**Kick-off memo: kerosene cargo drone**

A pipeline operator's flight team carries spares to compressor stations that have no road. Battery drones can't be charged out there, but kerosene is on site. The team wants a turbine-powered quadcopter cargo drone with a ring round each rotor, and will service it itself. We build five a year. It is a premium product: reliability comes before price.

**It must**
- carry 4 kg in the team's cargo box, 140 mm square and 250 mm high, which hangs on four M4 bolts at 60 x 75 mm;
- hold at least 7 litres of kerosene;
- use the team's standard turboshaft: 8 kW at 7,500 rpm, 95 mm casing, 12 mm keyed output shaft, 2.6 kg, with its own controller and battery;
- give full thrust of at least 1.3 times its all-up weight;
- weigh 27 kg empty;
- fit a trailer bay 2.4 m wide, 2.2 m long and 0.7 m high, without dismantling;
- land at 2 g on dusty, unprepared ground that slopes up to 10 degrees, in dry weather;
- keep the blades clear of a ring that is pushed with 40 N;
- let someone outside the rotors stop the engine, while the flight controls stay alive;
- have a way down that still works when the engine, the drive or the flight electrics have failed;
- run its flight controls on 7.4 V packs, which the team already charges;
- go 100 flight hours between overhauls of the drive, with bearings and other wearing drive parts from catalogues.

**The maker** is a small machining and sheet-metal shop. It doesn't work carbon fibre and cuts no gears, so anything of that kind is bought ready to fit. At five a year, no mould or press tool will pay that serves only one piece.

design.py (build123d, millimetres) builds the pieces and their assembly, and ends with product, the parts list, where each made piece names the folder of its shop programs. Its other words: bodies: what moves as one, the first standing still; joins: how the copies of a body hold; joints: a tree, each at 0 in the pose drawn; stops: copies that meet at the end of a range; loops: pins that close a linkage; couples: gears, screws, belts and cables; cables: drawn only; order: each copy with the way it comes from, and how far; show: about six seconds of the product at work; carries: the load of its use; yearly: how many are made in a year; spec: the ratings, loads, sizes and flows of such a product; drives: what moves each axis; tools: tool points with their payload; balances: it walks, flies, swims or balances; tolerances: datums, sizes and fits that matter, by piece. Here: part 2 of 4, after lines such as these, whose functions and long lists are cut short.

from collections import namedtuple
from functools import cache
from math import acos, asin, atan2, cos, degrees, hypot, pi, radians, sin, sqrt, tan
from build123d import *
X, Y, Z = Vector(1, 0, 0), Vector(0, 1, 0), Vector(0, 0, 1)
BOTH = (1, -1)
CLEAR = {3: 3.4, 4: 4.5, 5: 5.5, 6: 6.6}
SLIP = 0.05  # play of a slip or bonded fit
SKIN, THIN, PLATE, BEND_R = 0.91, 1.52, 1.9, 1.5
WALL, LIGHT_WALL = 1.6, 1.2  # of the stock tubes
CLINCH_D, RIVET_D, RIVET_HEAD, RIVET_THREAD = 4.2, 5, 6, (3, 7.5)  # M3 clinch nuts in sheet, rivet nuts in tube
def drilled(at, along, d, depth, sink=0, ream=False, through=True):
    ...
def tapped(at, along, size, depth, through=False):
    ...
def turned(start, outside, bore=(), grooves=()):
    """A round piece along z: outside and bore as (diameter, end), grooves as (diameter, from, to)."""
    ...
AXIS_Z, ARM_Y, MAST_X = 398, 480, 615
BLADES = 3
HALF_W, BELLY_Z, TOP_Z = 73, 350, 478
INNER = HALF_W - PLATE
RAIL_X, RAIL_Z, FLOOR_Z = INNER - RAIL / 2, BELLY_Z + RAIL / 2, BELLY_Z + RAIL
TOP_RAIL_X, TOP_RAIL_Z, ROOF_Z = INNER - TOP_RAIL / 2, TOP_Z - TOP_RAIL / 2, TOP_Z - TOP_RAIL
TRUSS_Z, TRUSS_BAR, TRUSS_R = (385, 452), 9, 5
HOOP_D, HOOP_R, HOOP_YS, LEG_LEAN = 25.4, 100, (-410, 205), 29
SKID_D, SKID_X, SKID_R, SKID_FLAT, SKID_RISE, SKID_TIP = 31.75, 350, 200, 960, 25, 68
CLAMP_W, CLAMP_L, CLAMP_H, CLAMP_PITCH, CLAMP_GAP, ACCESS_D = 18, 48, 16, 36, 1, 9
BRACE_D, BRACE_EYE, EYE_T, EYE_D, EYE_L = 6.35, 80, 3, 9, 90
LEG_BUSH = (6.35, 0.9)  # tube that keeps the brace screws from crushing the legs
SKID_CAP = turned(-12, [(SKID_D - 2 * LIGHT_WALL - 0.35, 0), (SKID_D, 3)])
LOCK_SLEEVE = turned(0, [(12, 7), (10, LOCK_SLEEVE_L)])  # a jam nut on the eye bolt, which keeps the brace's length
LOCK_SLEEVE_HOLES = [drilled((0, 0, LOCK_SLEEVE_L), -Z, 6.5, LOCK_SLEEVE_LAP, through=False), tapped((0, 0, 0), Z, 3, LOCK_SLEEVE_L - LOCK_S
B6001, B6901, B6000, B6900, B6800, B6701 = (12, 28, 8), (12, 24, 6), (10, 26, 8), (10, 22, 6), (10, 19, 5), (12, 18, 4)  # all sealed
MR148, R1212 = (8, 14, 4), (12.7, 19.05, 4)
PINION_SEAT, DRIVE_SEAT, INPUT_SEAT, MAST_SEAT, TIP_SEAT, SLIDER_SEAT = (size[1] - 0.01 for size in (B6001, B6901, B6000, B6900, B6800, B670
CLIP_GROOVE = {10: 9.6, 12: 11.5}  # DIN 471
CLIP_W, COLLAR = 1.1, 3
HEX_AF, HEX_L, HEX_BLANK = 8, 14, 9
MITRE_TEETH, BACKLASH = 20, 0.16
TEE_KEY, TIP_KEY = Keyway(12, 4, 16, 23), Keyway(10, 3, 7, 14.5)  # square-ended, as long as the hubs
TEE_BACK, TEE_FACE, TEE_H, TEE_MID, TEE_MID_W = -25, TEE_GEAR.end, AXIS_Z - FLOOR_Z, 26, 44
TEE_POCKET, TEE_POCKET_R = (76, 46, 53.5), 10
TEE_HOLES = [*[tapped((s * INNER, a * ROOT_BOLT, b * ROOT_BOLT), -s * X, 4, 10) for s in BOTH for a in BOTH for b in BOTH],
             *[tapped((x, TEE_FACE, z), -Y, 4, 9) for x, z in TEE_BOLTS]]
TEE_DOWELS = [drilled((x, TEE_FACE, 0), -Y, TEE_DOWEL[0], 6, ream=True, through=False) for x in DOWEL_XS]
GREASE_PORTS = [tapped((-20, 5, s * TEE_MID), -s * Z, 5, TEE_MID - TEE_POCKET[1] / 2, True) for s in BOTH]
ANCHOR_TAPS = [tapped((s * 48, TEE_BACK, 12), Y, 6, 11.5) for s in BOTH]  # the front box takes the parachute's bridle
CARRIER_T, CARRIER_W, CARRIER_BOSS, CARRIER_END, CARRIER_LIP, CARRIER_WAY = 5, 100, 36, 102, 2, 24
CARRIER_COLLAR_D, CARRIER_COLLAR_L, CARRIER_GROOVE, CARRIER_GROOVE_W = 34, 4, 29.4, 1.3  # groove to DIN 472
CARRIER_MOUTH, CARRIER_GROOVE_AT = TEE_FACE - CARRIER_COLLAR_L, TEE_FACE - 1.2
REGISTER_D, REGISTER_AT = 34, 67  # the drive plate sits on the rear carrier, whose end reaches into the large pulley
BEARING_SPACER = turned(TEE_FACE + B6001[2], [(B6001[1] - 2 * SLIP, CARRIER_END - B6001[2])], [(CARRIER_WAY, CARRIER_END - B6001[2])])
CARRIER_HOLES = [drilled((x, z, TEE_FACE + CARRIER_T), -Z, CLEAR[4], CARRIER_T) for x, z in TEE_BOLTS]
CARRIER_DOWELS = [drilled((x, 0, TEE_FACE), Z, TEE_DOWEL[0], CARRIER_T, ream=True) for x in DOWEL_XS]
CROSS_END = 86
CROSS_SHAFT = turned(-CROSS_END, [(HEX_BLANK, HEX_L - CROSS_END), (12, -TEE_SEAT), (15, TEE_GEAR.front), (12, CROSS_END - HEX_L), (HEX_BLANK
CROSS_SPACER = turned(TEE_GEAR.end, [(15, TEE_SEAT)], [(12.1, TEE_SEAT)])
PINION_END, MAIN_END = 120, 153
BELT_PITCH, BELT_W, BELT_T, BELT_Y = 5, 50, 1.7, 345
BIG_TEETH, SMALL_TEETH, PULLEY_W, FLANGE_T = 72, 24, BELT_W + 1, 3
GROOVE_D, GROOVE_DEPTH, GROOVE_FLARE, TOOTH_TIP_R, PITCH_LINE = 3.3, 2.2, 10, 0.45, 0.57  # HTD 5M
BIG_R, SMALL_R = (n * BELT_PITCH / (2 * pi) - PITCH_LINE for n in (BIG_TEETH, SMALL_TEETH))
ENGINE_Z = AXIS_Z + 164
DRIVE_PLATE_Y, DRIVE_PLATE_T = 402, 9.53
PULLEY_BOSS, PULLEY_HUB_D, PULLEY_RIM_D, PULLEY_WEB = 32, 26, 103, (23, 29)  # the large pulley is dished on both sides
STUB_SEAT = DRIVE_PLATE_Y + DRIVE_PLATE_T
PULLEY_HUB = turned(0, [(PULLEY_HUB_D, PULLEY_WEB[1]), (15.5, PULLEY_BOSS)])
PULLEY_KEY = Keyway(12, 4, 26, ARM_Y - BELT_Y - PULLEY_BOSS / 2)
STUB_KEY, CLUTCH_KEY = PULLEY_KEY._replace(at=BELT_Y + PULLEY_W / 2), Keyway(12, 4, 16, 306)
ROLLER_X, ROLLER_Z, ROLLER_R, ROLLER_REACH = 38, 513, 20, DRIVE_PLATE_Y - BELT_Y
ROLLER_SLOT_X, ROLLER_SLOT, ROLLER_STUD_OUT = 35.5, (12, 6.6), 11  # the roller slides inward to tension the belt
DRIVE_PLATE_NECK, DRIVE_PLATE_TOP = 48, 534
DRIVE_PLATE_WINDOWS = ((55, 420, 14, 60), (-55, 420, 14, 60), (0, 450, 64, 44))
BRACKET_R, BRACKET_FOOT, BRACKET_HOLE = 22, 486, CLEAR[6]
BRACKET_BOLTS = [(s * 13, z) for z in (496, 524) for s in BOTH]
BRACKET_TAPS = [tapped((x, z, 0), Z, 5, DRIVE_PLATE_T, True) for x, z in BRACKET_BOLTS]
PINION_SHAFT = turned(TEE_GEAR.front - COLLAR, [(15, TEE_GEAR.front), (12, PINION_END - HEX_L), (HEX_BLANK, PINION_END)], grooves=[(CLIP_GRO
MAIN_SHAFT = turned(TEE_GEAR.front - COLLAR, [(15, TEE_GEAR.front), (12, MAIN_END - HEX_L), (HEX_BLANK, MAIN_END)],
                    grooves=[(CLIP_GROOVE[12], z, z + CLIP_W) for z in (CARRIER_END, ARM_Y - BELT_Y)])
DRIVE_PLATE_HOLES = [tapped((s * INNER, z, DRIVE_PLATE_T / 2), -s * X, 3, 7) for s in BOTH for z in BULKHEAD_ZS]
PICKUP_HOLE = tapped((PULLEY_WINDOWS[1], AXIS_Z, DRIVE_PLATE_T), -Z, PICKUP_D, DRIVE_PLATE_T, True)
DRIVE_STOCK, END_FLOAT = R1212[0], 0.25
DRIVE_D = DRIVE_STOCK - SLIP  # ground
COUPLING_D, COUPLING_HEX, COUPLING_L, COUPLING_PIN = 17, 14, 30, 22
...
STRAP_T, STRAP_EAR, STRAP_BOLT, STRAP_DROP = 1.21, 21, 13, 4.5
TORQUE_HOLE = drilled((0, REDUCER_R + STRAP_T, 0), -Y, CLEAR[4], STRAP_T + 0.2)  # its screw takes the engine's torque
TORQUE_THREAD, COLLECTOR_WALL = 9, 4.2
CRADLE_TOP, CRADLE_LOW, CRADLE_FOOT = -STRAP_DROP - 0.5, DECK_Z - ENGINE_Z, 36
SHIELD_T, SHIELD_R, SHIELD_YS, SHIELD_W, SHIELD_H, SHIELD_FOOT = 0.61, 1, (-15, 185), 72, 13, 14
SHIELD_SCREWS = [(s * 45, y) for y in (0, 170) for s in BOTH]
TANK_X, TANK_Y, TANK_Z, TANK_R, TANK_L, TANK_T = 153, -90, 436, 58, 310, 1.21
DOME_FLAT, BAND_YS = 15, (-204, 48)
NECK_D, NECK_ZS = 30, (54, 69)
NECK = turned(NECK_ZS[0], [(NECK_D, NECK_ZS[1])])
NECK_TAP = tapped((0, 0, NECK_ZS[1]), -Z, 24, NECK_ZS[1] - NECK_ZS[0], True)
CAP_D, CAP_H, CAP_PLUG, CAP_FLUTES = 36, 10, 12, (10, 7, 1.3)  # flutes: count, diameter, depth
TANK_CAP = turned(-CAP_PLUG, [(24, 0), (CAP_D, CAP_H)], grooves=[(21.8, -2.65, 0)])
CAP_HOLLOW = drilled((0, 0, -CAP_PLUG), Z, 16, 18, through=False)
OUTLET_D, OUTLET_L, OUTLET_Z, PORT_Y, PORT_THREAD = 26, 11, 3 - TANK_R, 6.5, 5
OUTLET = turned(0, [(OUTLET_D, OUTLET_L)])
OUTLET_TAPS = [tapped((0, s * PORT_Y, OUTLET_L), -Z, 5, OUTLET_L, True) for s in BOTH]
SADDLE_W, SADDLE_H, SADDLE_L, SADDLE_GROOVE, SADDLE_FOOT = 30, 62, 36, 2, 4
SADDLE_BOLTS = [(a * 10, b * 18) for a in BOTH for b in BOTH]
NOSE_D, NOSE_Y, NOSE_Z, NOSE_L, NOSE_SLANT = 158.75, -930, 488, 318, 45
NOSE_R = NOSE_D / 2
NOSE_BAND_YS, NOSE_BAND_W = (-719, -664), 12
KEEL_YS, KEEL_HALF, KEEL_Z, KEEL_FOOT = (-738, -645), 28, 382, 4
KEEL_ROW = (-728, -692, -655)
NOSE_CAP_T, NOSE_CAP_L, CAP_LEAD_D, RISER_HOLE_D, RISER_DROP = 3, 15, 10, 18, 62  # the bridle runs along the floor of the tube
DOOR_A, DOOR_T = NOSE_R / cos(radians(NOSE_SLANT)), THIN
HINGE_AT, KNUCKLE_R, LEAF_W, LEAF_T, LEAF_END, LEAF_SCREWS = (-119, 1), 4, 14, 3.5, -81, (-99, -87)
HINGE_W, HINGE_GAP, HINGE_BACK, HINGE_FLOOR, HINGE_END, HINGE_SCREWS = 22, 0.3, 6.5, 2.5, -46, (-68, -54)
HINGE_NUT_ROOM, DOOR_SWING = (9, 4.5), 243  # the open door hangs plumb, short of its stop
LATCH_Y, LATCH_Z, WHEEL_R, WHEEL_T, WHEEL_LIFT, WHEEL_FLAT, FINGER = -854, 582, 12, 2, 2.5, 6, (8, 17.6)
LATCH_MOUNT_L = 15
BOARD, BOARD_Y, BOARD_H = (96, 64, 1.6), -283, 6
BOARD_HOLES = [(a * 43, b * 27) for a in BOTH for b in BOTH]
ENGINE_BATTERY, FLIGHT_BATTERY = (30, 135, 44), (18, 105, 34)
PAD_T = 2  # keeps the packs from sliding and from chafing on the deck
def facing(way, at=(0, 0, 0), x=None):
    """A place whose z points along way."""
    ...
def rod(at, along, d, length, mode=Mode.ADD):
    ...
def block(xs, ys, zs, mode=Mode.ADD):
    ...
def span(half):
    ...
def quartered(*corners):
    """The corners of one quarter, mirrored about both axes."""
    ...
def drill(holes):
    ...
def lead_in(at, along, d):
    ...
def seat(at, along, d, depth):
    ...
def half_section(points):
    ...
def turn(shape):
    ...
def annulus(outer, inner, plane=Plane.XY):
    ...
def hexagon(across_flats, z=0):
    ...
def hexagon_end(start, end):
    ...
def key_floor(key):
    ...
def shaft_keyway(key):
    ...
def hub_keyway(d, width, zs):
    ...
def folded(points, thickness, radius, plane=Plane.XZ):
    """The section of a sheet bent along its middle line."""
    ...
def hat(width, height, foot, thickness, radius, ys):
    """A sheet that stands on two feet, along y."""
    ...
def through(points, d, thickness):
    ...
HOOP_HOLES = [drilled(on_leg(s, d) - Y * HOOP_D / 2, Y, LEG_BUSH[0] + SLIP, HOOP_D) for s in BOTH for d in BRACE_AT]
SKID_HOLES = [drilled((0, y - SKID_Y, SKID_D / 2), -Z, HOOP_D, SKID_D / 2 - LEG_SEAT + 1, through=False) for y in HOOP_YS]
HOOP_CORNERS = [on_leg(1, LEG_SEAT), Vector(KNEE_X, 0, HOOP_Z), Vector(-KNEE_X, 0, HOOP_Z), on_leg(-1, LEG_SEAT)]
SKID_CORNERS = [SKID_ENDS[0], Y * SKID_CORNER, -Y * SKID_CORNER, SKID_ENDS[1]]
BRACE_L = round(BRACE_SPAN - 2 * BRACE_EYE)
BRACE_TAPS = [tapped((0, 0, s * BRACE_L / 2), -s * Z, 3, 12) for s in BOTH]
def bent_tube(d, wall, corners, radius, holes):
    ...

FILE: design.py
def make_hoop():
    return bent_tube(HOOP_D, WALL, HOOP_CORNERS, HOOP_R, HOOP_HOLES)


def make_skid():
    return bent_tube(SKID_D, LIGHT_WALL, SKID_CORNERS, SKID_R, SKID_HOLES)


def round_piece(shape, holes=()):
    with BuildPart() as part:
        turn(shape)
        drill(holes)
    return part.part


def make_skid_cap():
    return round_piece(SKID_CAP)


CLAMP_HOLES = [drilled((0, s * CLAMP_PITCH / 2, CLAMP_GAP / 2), Z, CLEAR[4], CLAMP_H - CLAMP_GAP / 2) for s in BOTH]
CLAMP_TAPS = [tapped(h.at, h.along, 4, h.depth, True) for h in CLAMP_HOLES]


def clamp_half(holes):
    with BuildPart() as part:
        block(span(CLAMP_W / 2), span(CLAMP_L / 2), (CLAMP_GAP / 2, CLAMP_H))
        rod((-CLAMP_W / 2, 0, 0), X, HOOP_D, CLAMP_W, Mode.SUBTRACT)
        drill(holes)
    return part.part


def make_hoop_saddle():
    return clamp_half(CLAMP_HOLES)


def make_hoop_cap():
    return clamp_half(CLAMP_TAPS)


def make_leg_bush():
    return plain_tube(*LEG_BUSH, (0, HOOP_D))


def make_brace_rod():
    with BuildPart() as part:
        Cylinder(BRACE_D / 2, BRACE_L)
        drill(BRACE_TAPS)
    return part.part


def make_lock_sleeve():
    return round_piece(LOCK_SLEEVE, LOCK_SLEEVE_HOLES)


# ================================================================ central drive
def make_tee_housing():
    width, height, depth = TEE_POCKET
    with BuildPart() as part:
        with BuildSketch(Plane.XZ.offset(-TEE_FACE)) as outline:
            Polygon(*quartered((INNER, TEE_H), (TEE_MID_W, TEE_H), (TEE_MID_W - 10, TEE_MID)), align=None)
            fillet(outline.vertices().filter_by(lambda v: abs(v.X) < INNER - 1), TEE_POCKET_R)
        extrude(amount=TEE_FACE - TEE_BACK)
        with BuildSketch(Plane.XZ.offset(-TEE_FACE)):
            RectangleRounded(width, height, TEE_POCKET_R)
        extrude(amount=depth, mode=Mode.SUBTRACT)
        seat((-INNER, 0, 0), X, DRIVE_SEAT, 2 * INNER)
        lead_in((INNER, 0, 0), -X, DRIVE_SEAT)
        drill(TEE_HOLES + TEE_DOWELS + GREASE_PORTS + ANCHOR_TAPS)
    return part.part


def make_pinion_carrier():
    with BuildPart() as part:
        with BuildSketch(Plane.XY.offset(TEE_FACE)):
            Polygon(*quartered((CARRIER_W / 2, TEE_H - 2), (TEE_MID_W - 10, TEE_MID)), align=None)
        extrude(amount=CARRIER_T)
        rod((0, 0, TEE_FACE), Z, CARRIER_BOSS, REGISTER_AT - TEE_FACE)
        rod((0, 0, TEE_FACE), Z, REGISTER_D - SLIP, CARRIER_END + CARRIER_LIP - TEE_FACE)
        rod((0, 0, TEE_FACE), -Z, CARRIER_COLLAR_D, CARRIER_COLLAR_L)
        seat((0, 0, CARRIER_MOUTH), Z, PINION_SEAT, CARRIER_END - CARRIER_MOUTH)
        rod((0, 0, CARRIER_GROOVE_AT), Z, CARRIER_GROOVE, CARRIER_GROOVE_W, Mode.SUBTRACT)
        rod((0, 0, CARRIER_END), Z, CARRIER_WAY, CARRIER_LIP, Mode.SUBTRACT)
        drill(CARRIER_HOLES + CARRIER_DOWELS)
    return part.part


def drive_shaft(shape, keys, hexagons=()):
    with BuildPart() as part:
        turn(shape)
        for key in keys:
            shaft_keyway(key)
        for end in hexagons:
            hexagon_end(end - HEX_L * end / abs(end), end)
    return part.part


def make_cross_shaft():
    return drive_shaft(CROSS_SHAFT, [TEE_KEY], span(CROSS_END))


def make_pinion_shaft():
    return drive_shaft(PINION_SHAFT, [TEE_KEY], [PINION_END])


def make_main_shaft():
    return drive_shaft(MAIN_SHAFT, [TEE_KEY, PULLEY_KEY], [MAIN_END])


def make_cross_spacer():
    return round_piece(CROSS_SPACER)


def make_bearing_spacer():
    return round_piece(BEARING_SPACER)


def coupling(shape, hexagon_ends, holes):
    with BuildPart() as part:
        turn(shape)
        extrude(hexagon(HEX_AF, hexagon_ends[0]), hexagon_ends[1] - hexagon_ends[0], mode=Mode.SUBTRACT)
        drill(holes)
    return part.part


def make_coupling():
    return coupling(COUPLING, (0, COUPLING_HEX), COUPLING_HOLES)


def make_sliding_coupling():
    return coupling(SLIDING, SLIDING_ENDS, [SLIDING_HOLE])


def make_shaft_end():
    with BuildPart() as part:
        turn(SHAFT_END)
        seat((0, 0, COUPLING_L), -Z, DRIVE_STOCK, COUPLING_L - COUPLING_HEX)
        hexagon_end(STEM_END, STEM_ROOT)
        drill([*COUPLING_HOLES, STEM_HOLE])
    return part.part


def pin_hole(end, inward):
    return drilled((DRIVE_D / 2, 0, end + inward * (COUPLING_PIN - COUPLING_HEX)), -X, 3, DRIVE_D, ream=True)


ARM_DRIVE_HOLES = [pin_hole(end, s) for end, s in zip(ARM_DRIVE, BOTH)]
LONG_DRIVE_HOLES = [pin_hole(end, s) for end, s in zip(LONG_DRIVE, BOTH)]


def plain_tube(d, wall, ends, holes=()):
    with BuildPart() as part:
        extrude(annulus(d, d - 2 * wall, Plane.XY.offset(ends[0])), ends[1] - ends[0])
        drill(holes)
    return part.part


def make_long_drive_tube():
    return plain_tube(DRIVE_D, WALL - SLIP / 2, LONG_DRIVE, LONG_DRIVE_HOLES)


def make_arm_drive_tube():
    return plain_tube(DRIVE_D, WALL - SLIP / 2, ARM_DRIVE, ARM_DRIVE_HOLES)


def make_steady_carrier():
    return round_piece(STEADY_CARRIER)


def make_steady_ring():
    inside, thickness = STEADY_RING
    with BuildPart() as part:
        Torus((inside + thickness) / 2, thickness / 2)
    return part.part


def make_drive_plate():
    side = [(INNER, FLOOR_Z), (INNER, ROOF_Z), (DRIVE_PLATE_NECK, ROOF_Z), (DRIVE_PLATE_NECK, DRIVE_PLATE_TOP)]
    with BuildPart() as part:
        with BuildSketch() as outline:
            Polygon(*side, *[(-x, z) for x, z in side[::-1]], align=None)
            fillet(outline.vertices().filter_by(lambda v: v.Y > ROLLER_Z), 20)
            fillet(outline.vertices().filter_by(lambda v: abs(v.Y - ROOF_Z) < 0.1 and abs(v.X) < INNER - 1), 3.5)
            for x, z, width, height in DRIVE_PLATE_WINDOWS:
                with Locations((x, z)):
                    RectangleRounded(width, height, 6, mode=Mode.SUBTRACT)
            with Locations((ROLLER_SLOT_X, ROLLER_Z)):
                SlotCenterToCenter(*ROLLER_SLOT, mode=Mode.SUBTRACT)
        extrude(amount=DRIVE_PLATE_T)
        seat((0, AXIS_Z, 0), Z, REGISTER_D, DRIVE_PLATE_T)
        drill(DRIVE_PLATE_HOLES + BRACKET_TAPS + [PICKUP_HOLE])
    return part.part


BRACKET_HOLES = through(BRACKET_BOLTS, BRACKET_HOLE, DRIVE_PLATE_T)


def make_stub_bracket():
    with BuildPart() as part:
        with BuildSketch() as outline:
            with Locations((0, ENGINE_Z)):
                Circle(BRACKET_R)
                Rectangle(2 * BRACKET_R, ENGINE_Z - BRACKET_FOOT, align=(Align.CENTER, Align.MAX))
            fillet(outline.vertices().group_by(Axis.Y)[0], TRUSS_R)
        extrude(amount=DRIVE_PLATE_T)
        seat((0, ENGINE_Z, DRIVE_PLATE_T), -Z, PINION_SEAT, B6001[2])
        rod((0, ENGINE_Z, 0), Z, CARRIER_WAY, DRIVE_PLATE_T, Mode.SUBTRACT)
        drill(BRACKET_HOLES)
    return part.part


# ================================================================ arms and guards
def make_root_fitting():
    return round_piece(ROOT_FITTING, ROOT_HOLES + [ROOT_PEG])


def make_root_block():
    with BuildPart() as part:
        with BuildSketch(Plane.XZ) as side:
            Polygon((BLOCK_X, BLOCK_LOW), (BLOCK_END, BLOCK_LOW), (BLOCK_END, UPSTAND_Z), (UPSTAND_X, UPSTAND_Z), (UPSTAND_X, BLOCK_HALF), (BLOCK_X, BLOCK_HALF), align=None)
            fillet(side.vertices().filter_by(lambda v: abs(v.X - UPSTAND_X) + abs(v.Y - BLOCK_HALF) < 0.1), 7.5)
            with Locations(UPSTAND_WINDOW[:2]):
                SlotOverall(*UPSTAND_WINDOW[2:], mode=Mode.SUBTRACT)
        extrude(amount=BLOCK_HALF, both=True)
        for x in LUG_XS:
            block((x - LUG_W / 2, x + LUG_W / 2), (BLOCK_HALF, LUG_Y), (SERVO_Z - LUG_H / 2, SERVO_Z + LUG_H / 2))
        seat((BLOCK_END, 0, 0), -X, BLOCK_BORE, BLOCK_END - BLOCK_X)
        rod((MAST_X, 0, GUARD_Z), Z, 2 * GUARD_R, GUARD_H, Mode.SUBTRACT)
        drill(SERVO_TAPS + PINCH_HOLES + PINCH_TAPS + GUARD_TAPS + [BLOCK_PEG])
        block((BLOCK_X, BLOCK_END), span(SLIT / 2), (BLOCK_LOW, 0), Mode.SUBTRACT)
    return part.part

def make_arm_tube():
    with BuildPart() as part:
        turn(ARM_TUBE)
        with BuildSketch(Plane.YZ):
            with Locations((0, ARM_L)):
                SlotCenterToCenter(2 * ARM_SLIT_L, SLIT, rotation=90)
        extrude(amount=ARM_D, mode=Mode.SUBTRACT)
        drill(ARM_HOLES)
    return part.part


def make_tip_body():
    with BuildPart() as part:
        turn(TIP_BODY)
        block(span(CAGE), span(CAGE), (CAGE, TIP_SPIGOT), Mode.INTERSECT)
        drill(TIP_HOLES + [TIP_PEG])
    return part.part


def cage_plate(thickness, bore, depth, holes, pivot=False):
    (x, y), step = POSTS[0], PIVOT_W / 2 - CRANK_ARM
    half, waist = (CAGE_HALF, -CAGE) if pivot else (CAGE_WIDE, step)
    side = [(-TIP_BLOCK, CAGE), (step - PIVOT_W, half), (step, half), (waist, CAGE_WAIST), (x - POST_EAR, CAGE_WAIST), (x - POST_EAR, CAGE_WIDE), (x + POST_EAR, CAGE_WIDE)]
    with BuildPart() as part:
        with BuildSketch(Plane.XY.offset(CAGE)) as outline:
            Polygon(*[(u, -v) for u, v in side], *side[::-1], align=None)
            fillet(outline.vertices().filter_by(lambda v: v.X > x or abs(v.Y) < CAGE_WAIST + 0.1), 3.5)
            fillet(outline.vertices().filter_by(lambda v: 0 < v.X < x and abs(v.Y) > CAGE_WIDE - 0.1), 2)
        extrude(amount=thickness)
        if pivot:
            block((step - PIVOT_W, step), span(half), (CAGE + thickness, RING_Z + PIVOT_W / 2))
            drill(PIVOT_TAPS)
        seat((0, 0, CAGE), Z, bore, depth)
        rod((0, 0, CAGE), Z, TIP_WAY, thickness, Mode.SUBTRACT)
        drill(holes)
    return part.part


def make_top_plate():
    return cage_plate(CAGE_T, TIP_SEAT, B6800[2], TOP_HOLES + TOP_DOWELS + [TOP_PORT], pivot=True)


def make_bottom_plate():
    return cage_plate(BOTTOM_T, MAST_SEAT, B6900[2], BOTTOM_HOLES + BOTTOM_DOWELS + [BOTTOM_PORT])


def make_cage_post():
    return round_piece(POST, POST_HOLES)


def make_gear_cover():
    """It stands between the plates; the posts keep its two ends against the tip body."""
    (x, y), nook = POSTS[0], max(r for r, _ in POST.outside) + 2 * GASKET_GAP
    side = [(0, GEAR_ROOM), (GEAR_ROOM - GEAR_MOUTH - CAGE, GEAR_ROOM), (-CAGE, GEAR_MOUTH), (-CAGE, CAGE_WAIST), (x - nook, CAGE_WAIST), (x - nook, y - nook), (x + POST_EAR, y - nook)]
    with BuildPart() as part:
        with BuildSketch(Plane.XY.offset(-CAGE)) as wall:
            Polygon(*[(u, -v) for u, v in side], *side[::-1], align=None)
            Circle(GEAR_ROOM, mode=Mode.SUBTRACT)
            SlotCenterToCenter(2 * PORT_X, PORT_BAY, mode=Mode.SUBTRACT)
            fillet(wall.vertices().filter_by(lambda v: any(hypot(v.X - u, abs(v.Y) - w) < 0.01 for u, w in (side[1], side[5]))), ROOM_R)
        extrude(amount=2 * CAGE - GASKET_GAP)
    return part.part


def make_input_shaft():
    return drive_shaft(INPUT_SHAFT, [TIP_KEY], [INPUT_END])


SHOE_WAYS = [X.rotate(Axis.Z, s * STAY_AT) for s in BOTH]
GUARD_HOLES = [*[drilled((-GUARD_R, 0, z - GUARD_Z), X, CLEAR[4], 2 * GUARD_T) for z in GUARD_SCREW_ZS],
               *[drilled(u * GUARD_R + Z * (STAY_Z - GUARD_Z), -u, 3.2, 2 * GUARD_T) for u in SHOE_WAYS]]


def make_guard():
    return plain_tube(2 * GUARD_R, GUARD_T, (0, GUARD_H), GUARD_HOLES)


def make_guard_rim():
    with BuildPart() as part:
        revolve(annulus(RIM_D, RIM_D - 2 * RIM_WALL, Plane((RIM_R, 0, 0), z_dir=Y)), Axis.Z)
    return part.part


def make_ring_warning():
    length, height, thickness = WARNING
    with BuildPart() as part:
        extrude(annulus(2 * (GUARD_R + thickness), 2 * GUARD_R), height)
        block((0, 2 * GUARD_R), span(length / 2), (0, height), Mode.INTERSECT)
    return part.part


def flipped(v, side):
    return Vector(v.X, side * v.Y, v.Z)


SOCKET_MOUTH = STAY_START + STAY_WAY * SOCKET_L
YOKE_SOCKETS = [drilled(flipped(SOCKET_MOUTH, s), -flipped(STAY_WAY, s), STAY_D + 2 * SLIP, SOCKET_L, sink=STAY_D + 1, through=False) for s in BOTH]
YOKE_HOLES = [drilled((YOKE_WEB - GUARD_IN, 0, z), -X, CLEAR[4], YOKE_WEB) for z in GUARD_SCREW_ZS]


def make_stay_yoke():
    aside, web = Z.cross(STAY_WAY) * SOCKET_W / 2, YOKE_WEB - GUARD_IN
    inner, outer = SOCKET_MOUTH - aside, SOCKET_MOUTH + aside
    side = [(p.X, p.Y) for p in (inner + STAY_WAY * (web - inner.X) / STAY_WAY.X, inner, outer, outer - STAY_WAY * 2 * SOCKET_L)]
    with BuildPart() as part:
        with BuildSketch(Plane.XY.offset(STAY_Z)) as outline:
            Polygon(*[(x, -y) for x, y in side[::-1]], *side, align=None)
            fillet(outline.vertices().filter_by(lambda v: abs(v.X - web) < 0.01), YOKE_R)
            Circle(GUARD_IN, mode=Mode.INTERSECT)
        extrude(amount=YOKE_H / 2, both=True)
        drill(YOKE_SOCKETS + YOKE_HOLES)
    return part.part


def make_stay_shoe():
    end = STAY_START + STAY_WAY * STAY_L - Z * STAY_Z
    with BuildPart() as part:
        rod(end, STAY_WAY, SHOE_D, 2 * STAY_SHORT)
        rod((0, 0, -GUARD_H / 2), Z, 2 * GUARD_IN, GUARD_H, Mode.INTERSECT)
        rod(end, -STAY_WAY, STAY_D - 2 * STAY_WALL - 0.25, SHOE_PLUG)
        rod(SHOE_WAYS[0] * GUARD_R, -SHOE_WAYS[0], 2.3, 10.5, Mode.SUBTRACT)
    return part.part


# ================================================================ rotor heads
def make_mast():
    return drive_shaft(MAST, [MAST_KEY, HUB_KEY])


def make_hub():
    spindle = round_piece(SPINDLE, [SPINDLE_TAP])
    with BuildPart() as part:
        Cylinder(HUB_D / 2, HUB_H)
        with PolarLocations(HUB_FLAT, BLADES):
            Box(HUB_FLAT, 2 * HUB_FLAT, HUB_H, align=(Align.MIN, Align.CENTER, Align.CENTER), mode=Mode.SUBTRACT)
        with Locations(*map(facing, ARMS_OF_HUB)):
            add(spindle)
        rod((0, 0, 0), -Z, HUB_BOSS, -HUB_LOW)
        seat((0, 0, HUB_LOW), Z, MAST_D, HUB_SHOULDER - HUB_LOW)
        rod((0, 0, 0), Z, HUB_CAP_D, HUB_H, Mode.SUBTRACT)
        hub_keyway(MAST_D, HUB_KEY.width, (HUB_LOW, HUB_H / 2))
        drill([HUB_GUIDE])
    return part.part


def make_grip():
    with BuildPart() as part:
        with BuildSketch() as fork:
            with Locations(((FORK_AT + FORK_END) / 2, 0)):
                Rectangle(FORK_END - FORK_AT, FORK_W)
            fillet(fork.vertices().group_by(Axis.X)[-1], FORK_R)
        extrude(amount=FORK_H / 2, both=True)
        rod((GRIP_IN, 0, 0), X, GRIP_D, FORK_AT - GRIP_IN)
        with BuildSketch(Plane.YZ.offset(GRIP_HORN_AT)) as horn:
            Circle(GRIP_D / 2)
            with Locations((GRIP_HORN / 2, 0)):
                SlotCenterToCenter(GRIP_HORN, GRIP_HORN_W)
            fillet(horn.vertices().filter_by(lambda v: 0 < v.X < GRIP_D / 2 and abs(v.Y) > 1), 3.5)
        extrude(amount=FORK_AT - GRIP_HORN_AT)
        with BuildSketch(Plane.XZ):
            with Locations((FORK_END, 0)):
                RectangleRounded(2 * (FORK_END - JAW_AT), JAW, JAW_R)
        extrude(amount=FORK_W, both=True, mode=Mode.SUBTRACT)
        rod((GRIP_IN, 0, 0), X, GRIP_LIP_D, GRIP_LIP, Mode.SUBTRACT)
        rod((GRIP_LIP, 0, 0), X, MR148[1], FORK_END, Mode.SUBTRACT)
        drill([GRIP_TAP, GRIP_BOLT])
    return part.part


def make_grip_spacer():
    return round_piece(GRIP_SPACER)


def blade_section(row, hand):
    """A cambered aerofoil, a full oval at the root; the leading edge lies toward hand * y."""
    radius, chord, angle, thickness, rise, foil = row
    points, steps = [], 10
    for k in range(-steps, steps + 1):
        u = 1 - cos(pi / 2 * k / steps)
        drop = sum(share * sqrt(u * (1 + 2 * power)) * (abs(1 - u) * (1 + 0.5 / power)) ** power for share, power in BLADE_DROPS) / 2
        half = (thickness - TRAILING_EDGE * (foil * BLADE_CREST + (1 - foil) * 0.4)) * (foil * drop + (1 - foil) * (4 * u * abs(1 - u)) ** 0.3 / 2 * (1 - u ** 24)) + TRAILING_EDGE / 2 * u
        ahead, up = chord * (0.5 - (0.5 - BLADE_AXIS) * foil - u), foil * chord * 0.12 * (u * (1 - u) - 0.2) + half * (1 if k > 0 else -1)
        points.append((radius, hand * (ahead * cos(radians(angle)) - up * sin(radians(angle))), rise + ahead * sin(radians(angle)) + up * cos(radians(angle))))
    return Face(Wire([Edge.make_spline(points, parameters=list(range(len(points)))), Edge.make_line(points[-1], points[0])]))


def blade_skin(hand):
    return loft([blade_section(row, hand) for row in BLADE_ROWS], mode=Mode.PRIVATE)


def balance_groove(weight, hand):  # the epoxy that fills it flush over the rod, under a strip of glass tape, is left out
    along = flipped(weight.along, hand)
    with BuildPart() as groove:
        with BuildSketch(Plane(flipped(weight.at, hand) + along * weight.length / 2, x_dir=along, z_dir=along.cross(Z.cross(along))).offset(weight.d / 2 + SLIP)):
            SlotCenterToCenter(weight.length, weight.d + 2 * SLIP)
        extrude(amount=-BLADE_ROOT_T)
        fillet(groove.faces().sort_by(Axis.Z)[-1].edges(), weight.d / 2)
    return groove.part


def blade(hand):
    """Blades are weighed and matched in threes to 0.1 g and 0.5 mm of balance point, and trimmed with tape."""
    grooves = [balance_groove(weight, hand) for weight in BALANCE_RODS]
    with BuildPart() as part:
        add(blade_skin(hand))
        add(grooves, mode=Mode.SUBTRACT)
        for s in BOTH:
            block((0, BLADE_ROOT_END), span(FORK_W), (s * BLADE_ROOT_T / 2, s * BLADE_ROOT_T), Mode.SUBTRACT)
        with BuildSketch() as heel:
            with Locations((BLADE_BOLT, 0)):
                Rectangle(2 * BLADE_HEEL, 2 * FORK_W, align=(Align.MAX, Align.CENTER))
                Circle(BLADE_HEEL, mode=Mode.SUBTRACT)
        extrude(heel.sketch, BLADE_ROOT_T, both=True, mode=Mode.SUBTRACT)
        drill([GRIP_BOLT])
    return part.part


def make_anticlockwise_blade():
    return blade(1)


def make_clockwise_blade():
    return blade(-1)


# ================================================================ pitch control
def make_sleeve():
    return round_piece(SLEEVE)


def make_clockwise_spider():
    with BuildPart() as part:
        with BuildSketch(Plane.XY.offset(SPIDER_Z)) as star:
            Circle(SPIDER_D / 2)
            with PolarLocations(0, BLADES):
                Polygon((SPIDER_ARM[0], 0), (SPIDER_FACE, GRIP_HORN - LINK_W / 2), (SPIDER_FACE, SPIDER_ARM[1]), (SPIDER_ARM[0], SPIDER_ARM[1]), (0, SPIDER_ARM[0]), align=None)
            fillet(star.vertices().filter_by(lambda v: abs(hypot(v.X, v.Y) - SPIDER_D / 2) < 0.01 and abs(v.Y) > 0.01), 3.5)
        extrude(amount=SPIDER_T / 2, both=True)
        rod((0, 0, SLIDER_TOP), Z, SPIDER_BOSS, SPIDER_Z - SLIDER_TOP)
        drill(SPIDER_TAPS[-1] + [SPIDER_THREAD, SPIDER_PIN])
    return part.part


def make_anticlockwise_spider():
    return mirror(make_clockwise_spider(), Plane(origin=(0, 0, 0), z_dir=Z.cross(GUIDE)))


def make_slider_ring():
    with BuildPart() as part:
        with BuildSketch(Plane.XY.offset(RING_LOW)) as outline:
            Circle(RING_D / 2)
            Rectangle(RING_ARM, 2 * CAGE_HALF)
            fillet(outline.vertices().filter_by(lambda v: 1 < abs(v.Y) < RING_D / 2), 3.5)
        extrude(amount=RING_TOP - RING_LOW)
        seat((0, 0, RING_LOW), Z, SLIDER_SEAT, SLIDER_TOP - RING_LOW)
        rod((0, 0, SLIDER_LOW), -Z, RING_GROOVE, CLIP_W, Mode.SUBTRACT)
        rod((0, 0, SLIDER_TOP), Z, RING_WAY, RING_LIP, Mode.SUBTRACT)
        drill(RING_TAPS)
    return part.part


CRANK_HOLES = [tapped((0, CRANK_OUT, -CRANK_ARM), -Y, 3, LINK_T, True), *[drilled((0, s * CRANK_OUT, 0), -s * Y, PIN_D, LINK_T, ream=True) for s in BOTH]]
CRANK_NOSE, CRANK_SLOT_W = CRANK_ARM + CRANK_SLOT / 2 + LINK_W / 2 + 0.5, PIN_D + 0.15


def make_crank():
    x, y = -CRANK_BACK - LINK_T / 2, CRANK_IN + LINK_T / 2
    with BuildPart() as part:
        extrude(folded([(CRANK_NOSE, y), (x, y), (x, -y), (CRANK_NOSE, -y)], LINK_T, CRANK_R, Plane.XY), LINK_W / 2, both=True)
        with BuildSketch(Plane.XZ.offset(-CRANK_OUT)):
            with Locations((0, -CRANK_ARM / 2)):
                SlotCenterToCenter(CRANK_ARM, LINK_W, rotation=90)
        extrude(amount=LINK_T)
        with BuildSketch(Plane.XZ):
            with Locations((CRANK_ARM, 0)):
                SlotCenterToCenter(CRANK_SLOT, CRANK_SLOT_W)
        extrude(amount=CRANK_OUT, both=True, mode=Mode.SUBTRACT)
        drill(CRANK_HOLES)
    return part.part


def make_rod_sleeve():
    with BuildPart() as part:
        Cylinder(ROD_SLEEVE_D / 2, ROD_SLEEVE_L)
        drill([ROD_SLEEVE_HOLE])
    return part.part


# ================================================================ engine mounts
def cradle_holes(radius):
    return [h for s in BOTH for h in (tapped((s * (radius + STRAP_BOLT), CRADLE_TOP, 0), -Y, 4, 9), tapped((s * CRADLE_FOOT, CRADLE_LOW, 0), Y, 4, 9))]


def cradle(radius):
    with BuildPart() as part:
        with BuildSketch():
            with Locations((0, (CRADLE_LOW + CRADLE_TOP) / 2)):
                Rectangle(2 * (radius + STRAP_EAR), CRADLE_TOP - CRADLE_LOW)
            Circle(radius, mode=Mode.SUBTRACT)
            with Locations((0, CRADLE_LOW)):
                RectangleRounded(2 * CRADLE_FOOT - 16, 2 * (-CRADLE_LOW - radius - 10), 8, mode=Mode.SUBTRACT)
        extrude(amount=CRADLE_T / 2, both=True)
        drill(cradle_holes(radius))
    return part.part


def make_front_cradle():
    return cradle(CASING_R)


def make_rear_cradle():
    return cradle(REDUCER_R)


def strap(radius, *holes):
    r, ear = radius + STRAP_T / 2, STRAP_T / 2 - STRAP_DROP
    with BuildPart() as part:
        with BuildSketch():
            with BuildLine():
                for s in BOTH:
                    FilletPolyline((s * (radius + STRAP_EAR), ear), (s * r, ear), (s * r, 0), radius=BEND_R + STRAP_T / 2)
                CenterArc((0, 0), r, 0, 180)
            trace(line_width=STRAP_T)
        extrude(amount=CRADLE_T / 2, both=True)
        drill([drilled((s * (radius + STRAP_BOLT), -STRAP_DROP, 0), Y, CLEAR[4], STRAP_T) for s in BOTH])
        drill(holes)
    return part.part


def make_front_strap():
    return strap(CASING_R)


def make_rear_strap():
    return strap(REDUCER_R, TORQUE_HOLE)


STACK_HALF, STACK_W, STACK_GAP = (COLLECTOR_YS[1] - COLLECTOR_YS[0]) / 2, COLLECTOR_W + 0.6, 0.1


def make_exhaust_stack():
    x, y = (STACK_W + STACK_T) / 2, STACK_HALF + STACK_T / 2
    with BuildPart() as part:
        extrude(folded([(-x, STACK_GAP), (-x, y), (x, y), (x, STACK_GAP)], STACK_T, BEND_R, Plane.XY.offset(STACK_ZS[0])), STACK_ZS[1] - STACK_ZS[0], dir=Z)
        drill([drilled((s * STACK_SCREWS[0], STACK_HALF, STACK_SCREWS[1]), Y, CLEAR[3], STACK_T) for s in BOTH])
    return part.part


def make_heat_shield():
    with BuildPart() as part:
        hat(SHIELD_W, SHIELD_H, SHIELD_FOOT, SHIELD_T, SHIELD_R, SHIELD_YS)
        drill(through(SHIELD_SCREWS, CLEAR[3], SHIELD_T))
    return part.part


# ================================================================ tanks
SHELL_HOLES = [drilled((TANK_R, 0, 0), -X, NECK_D + 0.1, 5), drilled((-TANK_R, 0, 0), X, OUTLET_D + 0.1, 5)]


def make_tank_shell():
    return plain_tube(2 * TANK_R, TANK_T, span(TANK_L / 2), SHELL_HOLES)


def make_tank_dome():
    with BuildPart() as part:
        with BuildSketch(Plane.XZ):
            for r, mode in ((TANK_R, Mode.ADD), (TANK_R - TANK_T, Mode.SUBTRACT)):
                top = sqrt(TANK_R ** 2 - DOME_FLAT ** 2) - TANK_R + r
                with BuildLine():
                    RadiusArc((sqrt(r * r - top * top), top), (r, 0), r)
                    Polyline((r, 0), (0, 0), (0, top), (sqrt(r * r - top * top), top))
                make_face(mode=mode)
        revolve(axis=Axis.Z)
    return part.part


def make_tank_neck():
    return round_piece(NECK, [NECK_TAP])


def make_tank_cap():
    count, flute, depth = CAP_FLUTES
    with BuildPart() as part:
        turn(TANK_CAP)
        with BuildSketch():
            with PolarLocations((CAP_D + flute) / 2 - depth, count):
                Circle(flute / 2)
        extrude(amount=CAP_H, mode=Mode.SUBTRACT)
        drill([CAP_HOLLOW])
    return part.part


def make_tank_outlet():
    return round_piece(OUTLET, OUTLET_TAPS)


SADDLE_BACK = HALF_W - TANK_X


def make_tank_saddle():
    with BuildPart() as part:
        block((SADDLE_BACK, SADDLE_BACK + SADDLE_L), span(SADDLE_W / 2), span(SADDLE_H / 2))
        rod((0, -SADDLE_W, 0), Y, 2 * TANK_R, 2 * SADDLE_W, Mode.SUBTRACT)
        block((SADDLE_BACK, SADDLE_BACK + SADDLE_GROOVE), span(BAND_W / 2 + 0.5), span(SADDLE_H), Mode.SUBTRACT)
        for y, z in SADDLE_BOLTS:
            rod((SADDLE_BACK, y, z), X, CLEAR[3] + 0.2, SADDLE_L, Mode.SUBTRACT)
            rod((SADDLE_BACK + SADDLE_FOOT, y, z), X, 6.5, SADDLE_L, Mode.SUBTRACT)
    return part.part


# ================================================================ nose
MOUTH = Plane(origin=(0, 0, 0), x_dir=X, z_dir=Z.rotate(Axis.X, NOSE_SLANT))
HINGE = MOUTH.from_local_coords((0, *HINGE_AT))
HINGE_BED = HINGE.Z - KNUCKLE_R - HINGE_GAP
NOSE_HOLES = [drilled((0, y, -NOSE_R), Z, CLEAR[3], WALL + 0.1) for y in HINGE_SCREWS]
DOOR_HOLES = through([(0, y) for y in LEAF_SCREWS], CLEAR[3], DOOR_T)


def make_nose_tube():
    with BuildPart() as part:
        extrude(annulus(NOSE_D, NOSE_D - 2 * WALL, Plane.XZ.offset(-NOSE_L)), NOSE_L + NOSE_D)
        split(bisect_by=MOUTH, keep=Keep.BOTTOM)
        drill(NOSE_HOLES)
    return part.part


def make_nose_cap():
    spigot = NOSE_D - 2 * WALL - 0.3
    with BuildPart() as part:
        extrude(annulus(NOSE_D, CAP_LEAD_D), NOSE_CAP_T)
        rod((0, RISER_DROP, 0), Z, RISER_HOLE_D, NOSE_CAP_T, Mode.SUBTRACT)
        extrude(annulus(spigot, spigot - 4), -NOSE_CAP_L)
    return part.part


def make_nose_saddle():
    with BuildPart() as part:
        block(span(INNER - 0.5), KEEL_YS, (FLOOR_Z, FLOOR_Z + KEEL_FOOT))
        block(span(KEEL_HALF), KEEL_YS, (FLOOR_Z, NOSE_Z - NOSE_R + 10))
        rod((0, KEEL_YS[0], NOSE_Z), Y, NOSE_D, NOSE_L, Mode.SUBTRACT)
        for y in NOSE_BAND_YS:
            block(span(KEEL_HALF + 4), (y - NOSE_BAND_W / 2 - 1, y + NOSE_BAND_W / 2 + 1), (FLOOR_Z, KEEL_Z), Mode.SUBTRACT)
        rod((0, KEEL_YS[0], KEEL_Z + 13), Y, 18, NOSE_L, Mode.SUBTRACT)
        drill([drilled((s * RAIL_X, y, FLOOR_Z), Z, CLEAR[3] + 0.2, KEEL_FOOT) for y in KEEL_ROW for s in BOTH])
    return part.part


def make_nose_door():
    with BuildPart() as part:
        with BuildSketch():
            Ellipse(NOSE_R, DOOR_A)
        extrude(amount=DOOR_T)
        drill(DOOR_HOLES)
    return part.part


def make_hinge_leaf():
    knuckle = HINGE_W / 4 - HINGE_GAP
    with BuildPart() as part:
        with BuildSketch(Plane.XY.offset(DOOR_T)):
            with Locations((0, (LEAF_END - DOOR_A) / 2)):
                RectangleRounded(LEAF_W, LEAF_END + DOOR_A, 3)
        extrude(amount=LEAF_T)
        block(span(knuckle), (HINGE_AT[0], 3 - DOOR_A), (DOOR_T, DOOR_T + LEAF_T))
        rod((-knuckle, *HINGE_AT), X, 2 * KNUCKLE_R - 0.1, 2 * knuckle)
        rod((-knuckle, *HINGE_AT), X, 3.25, 2 * knuckle, Mode.SUBTRACT)
        drill([drilled((0, y, DOOR_T), Z, CLEAR[3], LEAF_T) for y in LEAF_SCREWS])
    return part.part


def make_hinge_base():
    with BuildPart() as part:
        block(span(HINGE_W / 2), (HINGE.Y + HINGE_BACK, HINGE_END), (HINGE_BED - HINGE_FLOOR, HINGE_BED))
        block(span(HINGE_W / 2), (3 - NOSE_R, HINGE_END), (HINGE_BED, 2 - NOSE_R))
        for s in BOTH:
            rod(HINGE + X * s * HINGE_W / 4, s * X, 2 * KNUCKLE_R, HINGE_W / 4)
            block((s * HINGE_W / 4, s * HINGE_W / 2), (HINGE.Y - 2, 3 - NOSE_R), (HINGE_BED, HINGE.Z + 2))
        rod((0, -NOSE_D, 0), Y, NOSE_D, NOSE_D, Mode.SUBTRACT)
        rod(HINGE - X * HINGE_W / 2, X, 3.1, HINGE_W, Mode.SUBTRACT)
        for y in HINGE_SCREWS:
            rod((0, y, HINGE_BED - HINGE_FLOOR), Z, CLEAR[3], 20, Mode.SUBTRACT)
            rod((0, y, HINGE_BED - HINGE_FLOOR), Z, *HINGE_NUT_ROOM, Mode.SUBTRACT)
    return part.part


def make_latch_mount():
    m, face = MICRO_SERVO, MICRO_SERVO.ear + MICRO_SERVO.ear_t
    with BuildPart() as part:
        block((m.offset - m.span / 2 - 1, m.offset + m.span / 2 + 1), (face, face + LATCH_MOUNT_L), (-20, m.width / 2))
        block((m.offset - m.length / 2 - 0.2, m.offset + m.length / 2 + 0.2), (face, face + LATCH_MOUNT_L), span(m.width / 2), Mode.SUBTRACT)
        rod((0, 0, NOSE_Z - LATCH_Z), Y, NOSE_D, NOSE_L, Mode.SUBTRACT)
        for s in BOTH:
            rod((m.offset + s * m.pitch / 2, face, 0), Y, 1.7, 7, Mode.SUBTRACT)
    return part.part


def make_latch_wheel():
    with BuildPart() as part:
        with BuildSketch(Plane.XY.offset(WHEEL_LIFT)):
            Circle(WHEEL_R)
            with Locations((0, WHEEL_R + WHEEL_FLAT)):
                Rectangle(2 * WHEEL_R, 2 * WHEEL_R, mode=Mode.SUBTRACT)
            with Locations((0, (FINGER[0] / 2 - FINGER[1]) / 2)):
                SlotCenterToCenter(FINGER[1] - FINGER[0] / 2, FINGER[0], rotation=90)
        extrude(amount=WHEEL_T)
        rod((0, 0, 0.4), Z, 8, WHEEL_LIFT)
        rod((0, 0, 0), Z, MICRO_SERVO.spline - 0.08, WHEEL_LIFT + 0.5, Mode.SUBTRACT)
        rod((0, 0, 0), Z, 2.4, WHEEL_LIFT + WHEEL_T, Mode.SUBTRACT)
    return part.part

def make_battery_pad():
    with BuildPart() as part:
        with BuildSketch():
            RectangleRounded(ENGINE_BATTERY[0], FLIGHT_BATTERY[1], 3)
        extrude(amount=PAD_T)
    return part.part


def make_power_board():
    with BuildPart() as part:
        block(span(BOARD[0] / 2), span(BOARD[1] / 2), (0, BOARD[2]))
        drill(through(BOARD_HOLES, 3.2, BOARD[2]))
    return part.part


# ================================================================ bought parts
CAP_HEADS = {2: (3.8, 1.5), 3: (5.5, 2.5), 4: (7, 3), 5: (8.5, 4)}  # head, key
BUTTON_HEADS = {3: (5.7, 1.65, 2), 4: (7.6, 2.2, 2.5), 5: (9.5, 2.75, 3)}  # head, height, key
M5_WASHER, M6_WASHER = (10, 5.3, 1), (12, 6.4, 1.6)  # ISO 7089
NUTS = {3: (5.5, 2.4, 4), 4: (7, 3.2, 5), 5: (8, 4.7, 6.2), 6: (10, 5.2, 7)}  # across flats, hexagon, height


def screw(d, length, head, key):
    """head: (radius, z) from the shank up to the top."""
    with BuildPart() as part:
        revolve(half_section([(0, -length), (0.38 * d, -length), (d / 2, 0.12 * d - length), *head, (0, head[-1][1])]), Axis.Z)
        extrude(hexagon(key, head[-1][1]), -0.45 * d, mode=Mode.SUBTRACT)
    return part.part


@cache
def make_cap_screw(d, length):
    head, key = CAP_HEADS[d]
    return screw(d, length, [(d / 2, 0), (head / 2, 0), (head / 2, 0.9 * d), (0.45 * head, d)], key)


@cache
def make_button_screw(d, length):
    head, height, key = BUTTON_HEADS[d]
    return screw(d, length, [(d / 2, 0), (head / 2, 0), (head / 2, 0.15 * height), (0.42 * head, 0.6 * height), (0.24 * head, height)], key)


def make_countersunk_screw():
    return screw(3, 12, [(1.5, -1.86), (3.36, 0)], 2)


@cache
def make_shoulder_screw():
    r = (PIN_D - SLIP) / 2
    return screw(3, 5, [(1.5, 0), (r, 0), (r, PIN_L), (3, PIN_L), (3, PIN_L + 2.5)], 2)


def make_tapping_screw(d, length, head, height):
    with BuildPart() as part:
        revolve(half_section([(0, -length), (0.1 * d, -length), (d / 2, 0.8 * d - length), (d / 2, 0), (head / 2, 0), (head / 2, 0.55 * height), (0.33 * head, height), (0, height)]), Axis.Z)
        for xs, ys in ((span(0.25 * head), span(0.3)), (span(0.3), span(0.25 * head))):
            block(xs, ys, (0.45 * height, height), Mode.SUBTRACT)
    return part.part


def make_lock_nut(d):
    across, hexagonal, height = NUTS[d]
    with BuildPart() as part:
        extrude(hexagon(across), hexagonal)
        rod((0, 0, 0), Z, 0.92 * across, height)
        rod((0, 0, 0), Z, d, height, Mode.SUBTRACT)
    return part.part


@cache
def make_washer(outer, inner, thickness):
    with BuildPart() as part:
        extrude(annulus(outer, inner), thickness)
    return part.part


@cache
def make_pin(d, length):
    with BuildPart() as part:
        turn(turned(0, [(d, length)]))
    return part.part


def make_clinch_nut():
    with BuildPart() as part:
        extrude(annulus(6.3, 3), 1.5)
        extrude(annulus(CLINCH_D, 3), -0.9)
    return part.part


@cache
def make_rivet_nut():  # the fold behind the wall is left out
    (start, end), r, head = RIVET_THREAD, RIVET_D / 2, RIVET_HEAD / 2
    with BuildPart() as part:
        revolve(half_section([(head, 0), (r, r - head), (r, -end), (1.5, -end), (1.5, -start), (2, -start), (2, 0)]), Axis.Z)
    return part.part


def make_standoff(height, stud=5):
    with BuildPart() as part:
        extrude(hexagon(5.5), height)
        rod((0, 0, 0), -Z, 3, stud)
        rod((0, 0, height), -Z, 3, min(height - 0.8, 7), Mode.SUBTRACT)
    return part.part


def make_inner_ring(size):
    return make_washer(size[0] + 0.32 * (size[1] - size[0]), size[0], size[2])


def make_outer_ring(size):
    return make_washer(size[1], size[0] + 0.38 * (size[1] - size[0]), size[2])


def make_circlip(d):
    with BuildPart() as part:
        extrude(annulus(d + 2.8, CLIP_GROOVE[d]), 1)
        block((0, d), span(0.75), (0, 1), Mode.SUBTRACT)
    return part.part


def make_bore_circlip(outer, inner, thickness):  # both turns of the spiral are drawn as one
    with BuildPart() as part:
        extrude(annulus(outer, inner), -thickness)
        block((0, outer), span(1.5), (-thickness, 0), Mode.SUBTRACT)
    return part.part


def make_key(key):
    with BuildPart() as part:
        block((key_floor(key), key_floor(key) + key.width), span(key.width / 2), (key.at - key.length / 2, key.at + key.length / 2))
    return part.part


def mitre_tooth(gear, share):
    """The tooth's involute section, at that share of the way from the apex to the back cone."""
    radius, lean = gear.module * MITRE_TEETH / 2, sqrt(0.5)
    virtual = radius / lean
    base, involute = virtual * cos(radians(20)), lambda angle: tan(angle) - angle
    flank = []
    for height in (-1.6, -0.85, -0.45, 0, 0.5, 1):
        r = virtual + height * gear.module
        half = (pi * gear.module / 2 - BACKLASH) / (2 * virtual) + involute(radians(20)) - involute(acos(min(base / r, 1)))
        flank.append((r * sin(half), r * cos(half) - virtual))
    return Face(Wire.make_polygon([Vector(radius + h * lean, u, radius - h * lean) * share for u, h in flank + [(-u, h) for u, h in flank[::-1]]]))


@cache
def make_mitre_gear(gear):
    """At full power the teeth see 150 MPa in a T gearbox (half the torque) and 160 MPa at a tip (a quarter)."""
    radius, root = gear.module * MITRE_TEETH / 2, 1.25 * gear.module * sqrt(0.5)
    share, slope = 1 - gear.face / (radius * sqrt(2)), (radius - root) / (radius + root)
    heel, boss = 0.3 * gear.module, gear.bore / 2 + 0.14 * gear.bore
    body = [(gear.bore / 2, gear.front), (gear.front * slope, gear.front), (radius - root, radius + root), (radius - root - heel, gear.back),
            *([(gear.hub / 2, gear.back), (gear.hub / 2, gear.end - 1)] if gear.back < gear.end - 1 else []), (boss, gear.end - 1), (boss, gear.end), (gear.bore / 2, gear.end)]
    tooth = Solid.make_loft([mitre_tooth(gear, k).outer_wire() for k in (share, 0.99)], ruled=True)
    with BuildPart() as part:
        revolve(half_section(body), Axis.Z)
        with PolarLocations(0, MITRE_TEETH):
            add(tooth)
        hub_keyway(gear.bore, gear.key, (0, gear.end))
    return part.part


def make_pulley(shape, radius, teeth, windows=None):
    middle = radius - GROOVE_DEPTH + GROOVE_D / 2
    mouth = GROOVE_D / 2 + GROOVE_DEPTH * tan(radians(GROOVE_FLARE))
    with BuildPart() as part:
        with BuildSketch() as rim:
            Circle(radius)
            with PolarLocations(middle, teeth):
                Circle(GROOVE_D / 2, mode=Mode.SUBTRACT)
                Polygon((0, -GROOVE_D / 2), (GROOVE_DEPTH, -mouth), (GROOVE_DEPTH, mouth), (0, GROOVE_D / 2), align=None, mode=Mode.SUBTRACT)
            fillet(rim.vertices().filter_by(lambda v: hypot(v.X, v.Y) > radius - 0.01), TOOTH_TIP_R)
        extrude(amount=PULLEY_W)
        turn(shape)
        ends = (-FLANGE_T, shape.outside[-1][1])
        if windows:
            for z, s in zip(PULLEY_WEB, BOTH):
                rod((0, 0, z), -s * Z, PULLEY_RIM_D, PULLEY_W, Mode.SUBTRACT)
            turn(PULLEY_HUB)
        with BuildSketch(Plane.XY.offset(ends[0])):
            Circle(PULLEY_KEY.d / 2)
            if windows:
                with PolarLocations(windows[1], windows[0]):
                    Circle(windows[2] / 2)
        extrude(amount=ends[1] - ends[0], mode=Mode.SUBTRACT)
        hub_keyway(PULLEY_KEY.d, PULLEY_KEY.width, ends)
    return part.part


def belt_runs(lift):
    """The straight runs, lift above the pulleys' tips, anticlockwise seen from the front."""
    wheels = [(Vector(0, AXIS_Z), BIG_R + lift), (Vector(ROLLER_X, ROLLER_Z), lift - BELT_T - ROLLER_R), (Vector(0, ENGINE_Z), SMALL_R + lift)]
    runs = []
    for (a, r), (b, s) in zip(wheels, wheels[1:] + wheels[:1]):
        heading = atan2((b - a).Y, (b - a).X) - asin((s - r) / (b - a).length)
        out = Vector(sin(heading), -cos(heading))
        runs.append((a + out * r, b + out * s))
    return runs


def make_belt():
    tooth = GROOVE_D / 2 - 0.15
    with BuildPart() as part:
        with BuildSketch():
            for lift, mode in ((BELT_T, Mode.ADD), (0.02, Mode.SUBTRACT)):
                runs = belt_runs(lift)
                with BuildLine():
                    for (start, end), (onward, _) in zip(runs, runs[1:] + runs[:1]):
                        Line(start, end)
                        TangentArc(end, onward, tangent=end - start)
                make_face(mode=mode)
            for start, end in belt_runs(GROOVE_D / 2 - GROOVE_DEPTH):
                way, count = (end - start).normalized(), int((end - start).length / BELT_PITCH) - 4
                with Locations(*[Location((start + end) / 2 + way * BELT_PITCH * (k - (count - 1) / 2), degrees(atan2(way.Y, way.X))) for k in range(count)]):
                    Circle(tooth)
        extrude(amount=BELT_W)
    return part.part


def make_roller_stud():
    with BuildPart() as part:
        turn(turned(-DRIVE_PLATE_T - ROLLER_STUD_OUT, [(6, 0), (14, ROLLER_REACH - PULLEY_W - 0.2), (8, ROLLER_REACH + 0.2), (12, ROLLER_REACH + 2)]))
    return part.part


def make_body_of_revolution(points):
    with BuildPart() as part:
        revolve(half_section(points), Axis.Z)
    return part.part


def make_intake_screen():
    with BuildPart() as part:
        with BuildSketch(Plane.XZ):
            with BuildLine():
                Spline(*SCREEN[1:-1])
                Polyline(SCREEN[-2], SCREEN[-1], SCREEN[0], SCREEN[1])
            make_face()
        revolve(axis=Axis.Z)
        with BuildSketch(Plane.XZ) as rib:
            with BuildLine():
                edge = Spline(*[(r + 1, z - 1) for r, z in SCREEN[1:-1]])
                Polyline(edge @ 1, (SCREEN[-2][0] - 5, SCREEN[-2][1] - 1), (SCREEN[1][0] - 0.5, SCREEN[1][1] + 5), edge @ 0)
            make_face()
        with PolarLocations(0, 3, start_angle=60):
            add(extrude(rib.sketch, 2, both=True, mode=Mode.PRIVATE))
    return part.part


def make_exhaust_collector():
    with BuildPart() as part:
        with BuildSketch(Plane.XY.offset(COLLECTOR_YS[0])) as front:
            with Locations((sum(COLLECTOR_ZS) / 2, 0)):
                Rectangle(COLLECTOR_ZS[1] - COLLECTOR_ZS[0], COLLECTOR_W)
            fillet(front.vertices().group_by(Axis.X)[0], REDUCER_R)
        extrude(amount=2 * STACK_HALF)
        chamfer(part.edges().filter_by(Axis.X).filter_by(lambda e: abs(e.center().Y) > COLLECTOR_W / 2 - 1), 1)
        block((15, COLLECTOR_ZS[1]), span(COLLECTOR_W / 2 - 2), (COLLECTOR_YS[0] + COLLECTOR_WALL, COLLECTOR_YS[1] - COLLECTOR_WALL), Mode.SUBTRACT)
        for s in BOTH:
            rod((STACK_SCREWS[1], s * STACK_SCREWS[0], COLLECTOR_YS[0]), Z, 3, 2 * STACK_HALF, Mode.SUBTRACT)
    return part.part


def make_reducer():
    with BuildPart() as part:
        revolve(half_section(REDUCER), Axis.Z)
        rod((0, 0, OUTPUT_YS[0]), Z, CLUTCH_KEY.d + 0.1, 30, Mode.SUBTRACT)
        rod((REDUCER_R, 0, CRADLES[1][1]), -X, 4, TORQUE_THREAD, Mode.SUBTRACT)
    return part.part


def make_engine_output():
    with BuildPart() as part:
        turn(turned(OUTPUT_YS[0] + 0.2, [(CLUTCH_KEY.d, OUTPUT_YS[1])]))
        shaft_keyway(CLUTCH_KEY)
    return part.part


def make_clutch_hub():
    with BuildPart() as part:
        extrude(annulus(2 * CLUTCH_R - 6, CLUTCH_KEY.d - 0.02, Plane.XY.offset(CLUTCH_YS[0])), 26)
        with PolarLocations(CLUTCH_R - 8, 3, start_angle=60):
            Box(14, 2, 2 * CLUTCH_YS[1], mode=Mode.SUBTRACT)
        hub_keyway(CLUTCH_KEY.d, CLUTCH_KEY.width, CLUTCH_YS)
    return part.part


def make_clutch_drum():
    with BuildPart() as part:
        turn(turned(CLUTCH_YS[0], [(2 * CLUTCH_R, CLUTCH_YS[1]), (20, BELT_Y - FLANGE_T), (STUB_KEY.d, STUB_SEAT + B6001[2])]))
        rod((0, 0, CLUTCH_YS[0]), Z, 2 * CLUTCH_R - 6, 26, Mode.SUBTRACT)
        shaft_keyway(STUB_KEY)
    return part.part


def make_servo(s):
    with BuildPart() as part:
        with BuildSketch():
            with Locations((s.offset, 0)):
                RectangleRounded(s.length, s.width, 1.5)
        extrude(amount=-s.height)
        block((s.offset - s.span / 2, s.offset + s.span / 2), span(s.width / 2 - 1), (-s.ear - s.ear_t, -s.ear))
        drill([drilled((s.offset + side * s.pitch / 2, y, 0), -Z, s.hole, s.height) for side in BOTH for y in s.rows])
        rod((0, 0, 0), -Z, s.spline + 0.1, 6, Mode.SUBTRACT)
    return part.part


HORN_FACE = SERVO_Y - CRANK_OUT - PIN_L


def make_servo_horn():
    with BuildPart() as part:
        with BuildSketch(Plane.XY.offset(HORN_FACE)):
            Circle(5.5)
            with Locations((0, HORN_R / 2)):
                SlotCenterToCenter(HORN_R, 7, rotation=90)
        extrude(amount=-HORN_T)
        rod((0, 0, -5.8), Z, SERVO.spline, HORN_FACE + 5)
        rod((0, HORN_R, HORN_FACE), -Z, 3, HORN_T, Mode.SUBTRACT)
    return part.part


def make_latch_spline():
    with BuildPart() as part:
        rod((0, 0, -5.8), Z, MICRO_SERVO.spline, WHEEL_LIFT + 6.3)
        rod((0, 0, WHEEL_LIFT + 0.5), -Z, 2, 6, Mode.SUBTRACT)
    return part.part


def make_rod_end():
    with BuildPart() as part:
        with BuildSketch():
            Circle(LINK_W / 2)
            Rectangle(ROD_END_L / 2, 4, align=(Align.MIN, Align.CENTER))
            Circle(PIN_D / 2, mode=Mode.SUBTRACT)
        extrude(amount=LINK_T / 2, both=True)
        rod((7, 0, 0), X, 5.5, ROD_END_L - 7)
        rod((ROD_END_L, 0, 0), -X, 3, ROD_GRIP + 1, Mode.SUBTRACT)
    return part.part


def make_push_rod():
    with BuildPart() as part:
        rod((0, 0, 0), Z, 3, ROD_L)
        rod((0, 0, ROD_STUD), Z, ROD_D, ROD_L - 2 * ROD_STUD)
    return part.part


def make_pitch_link():
    across, length = LINK_BARREL
    with BuildPart() as part:
        with BuildSketch():
            Rectangle(LINK_L, 4, align=(Align.MIN, Align.CENTER))
            with Locations((0, 0), (LINK_L, 0)):
                Circle(LINK_W / 2)
                Circle(PIN_D / 2, mode=Mode.SUBTRACT)
        extrude(amount=LINK_T)
        with BuildSketch(Plane((LINK_L / 2, 0, LINK_T / 2), x_dir=Y, z_dir=X)):
            RegularPolygon(across / 2, 6, major_radius=False)
        extrude(amount=length / 2, both=True)
    return part.part


def make_stay():
    return plain_tube(STAY_D, STAY_WALL, (0, STAY_L))
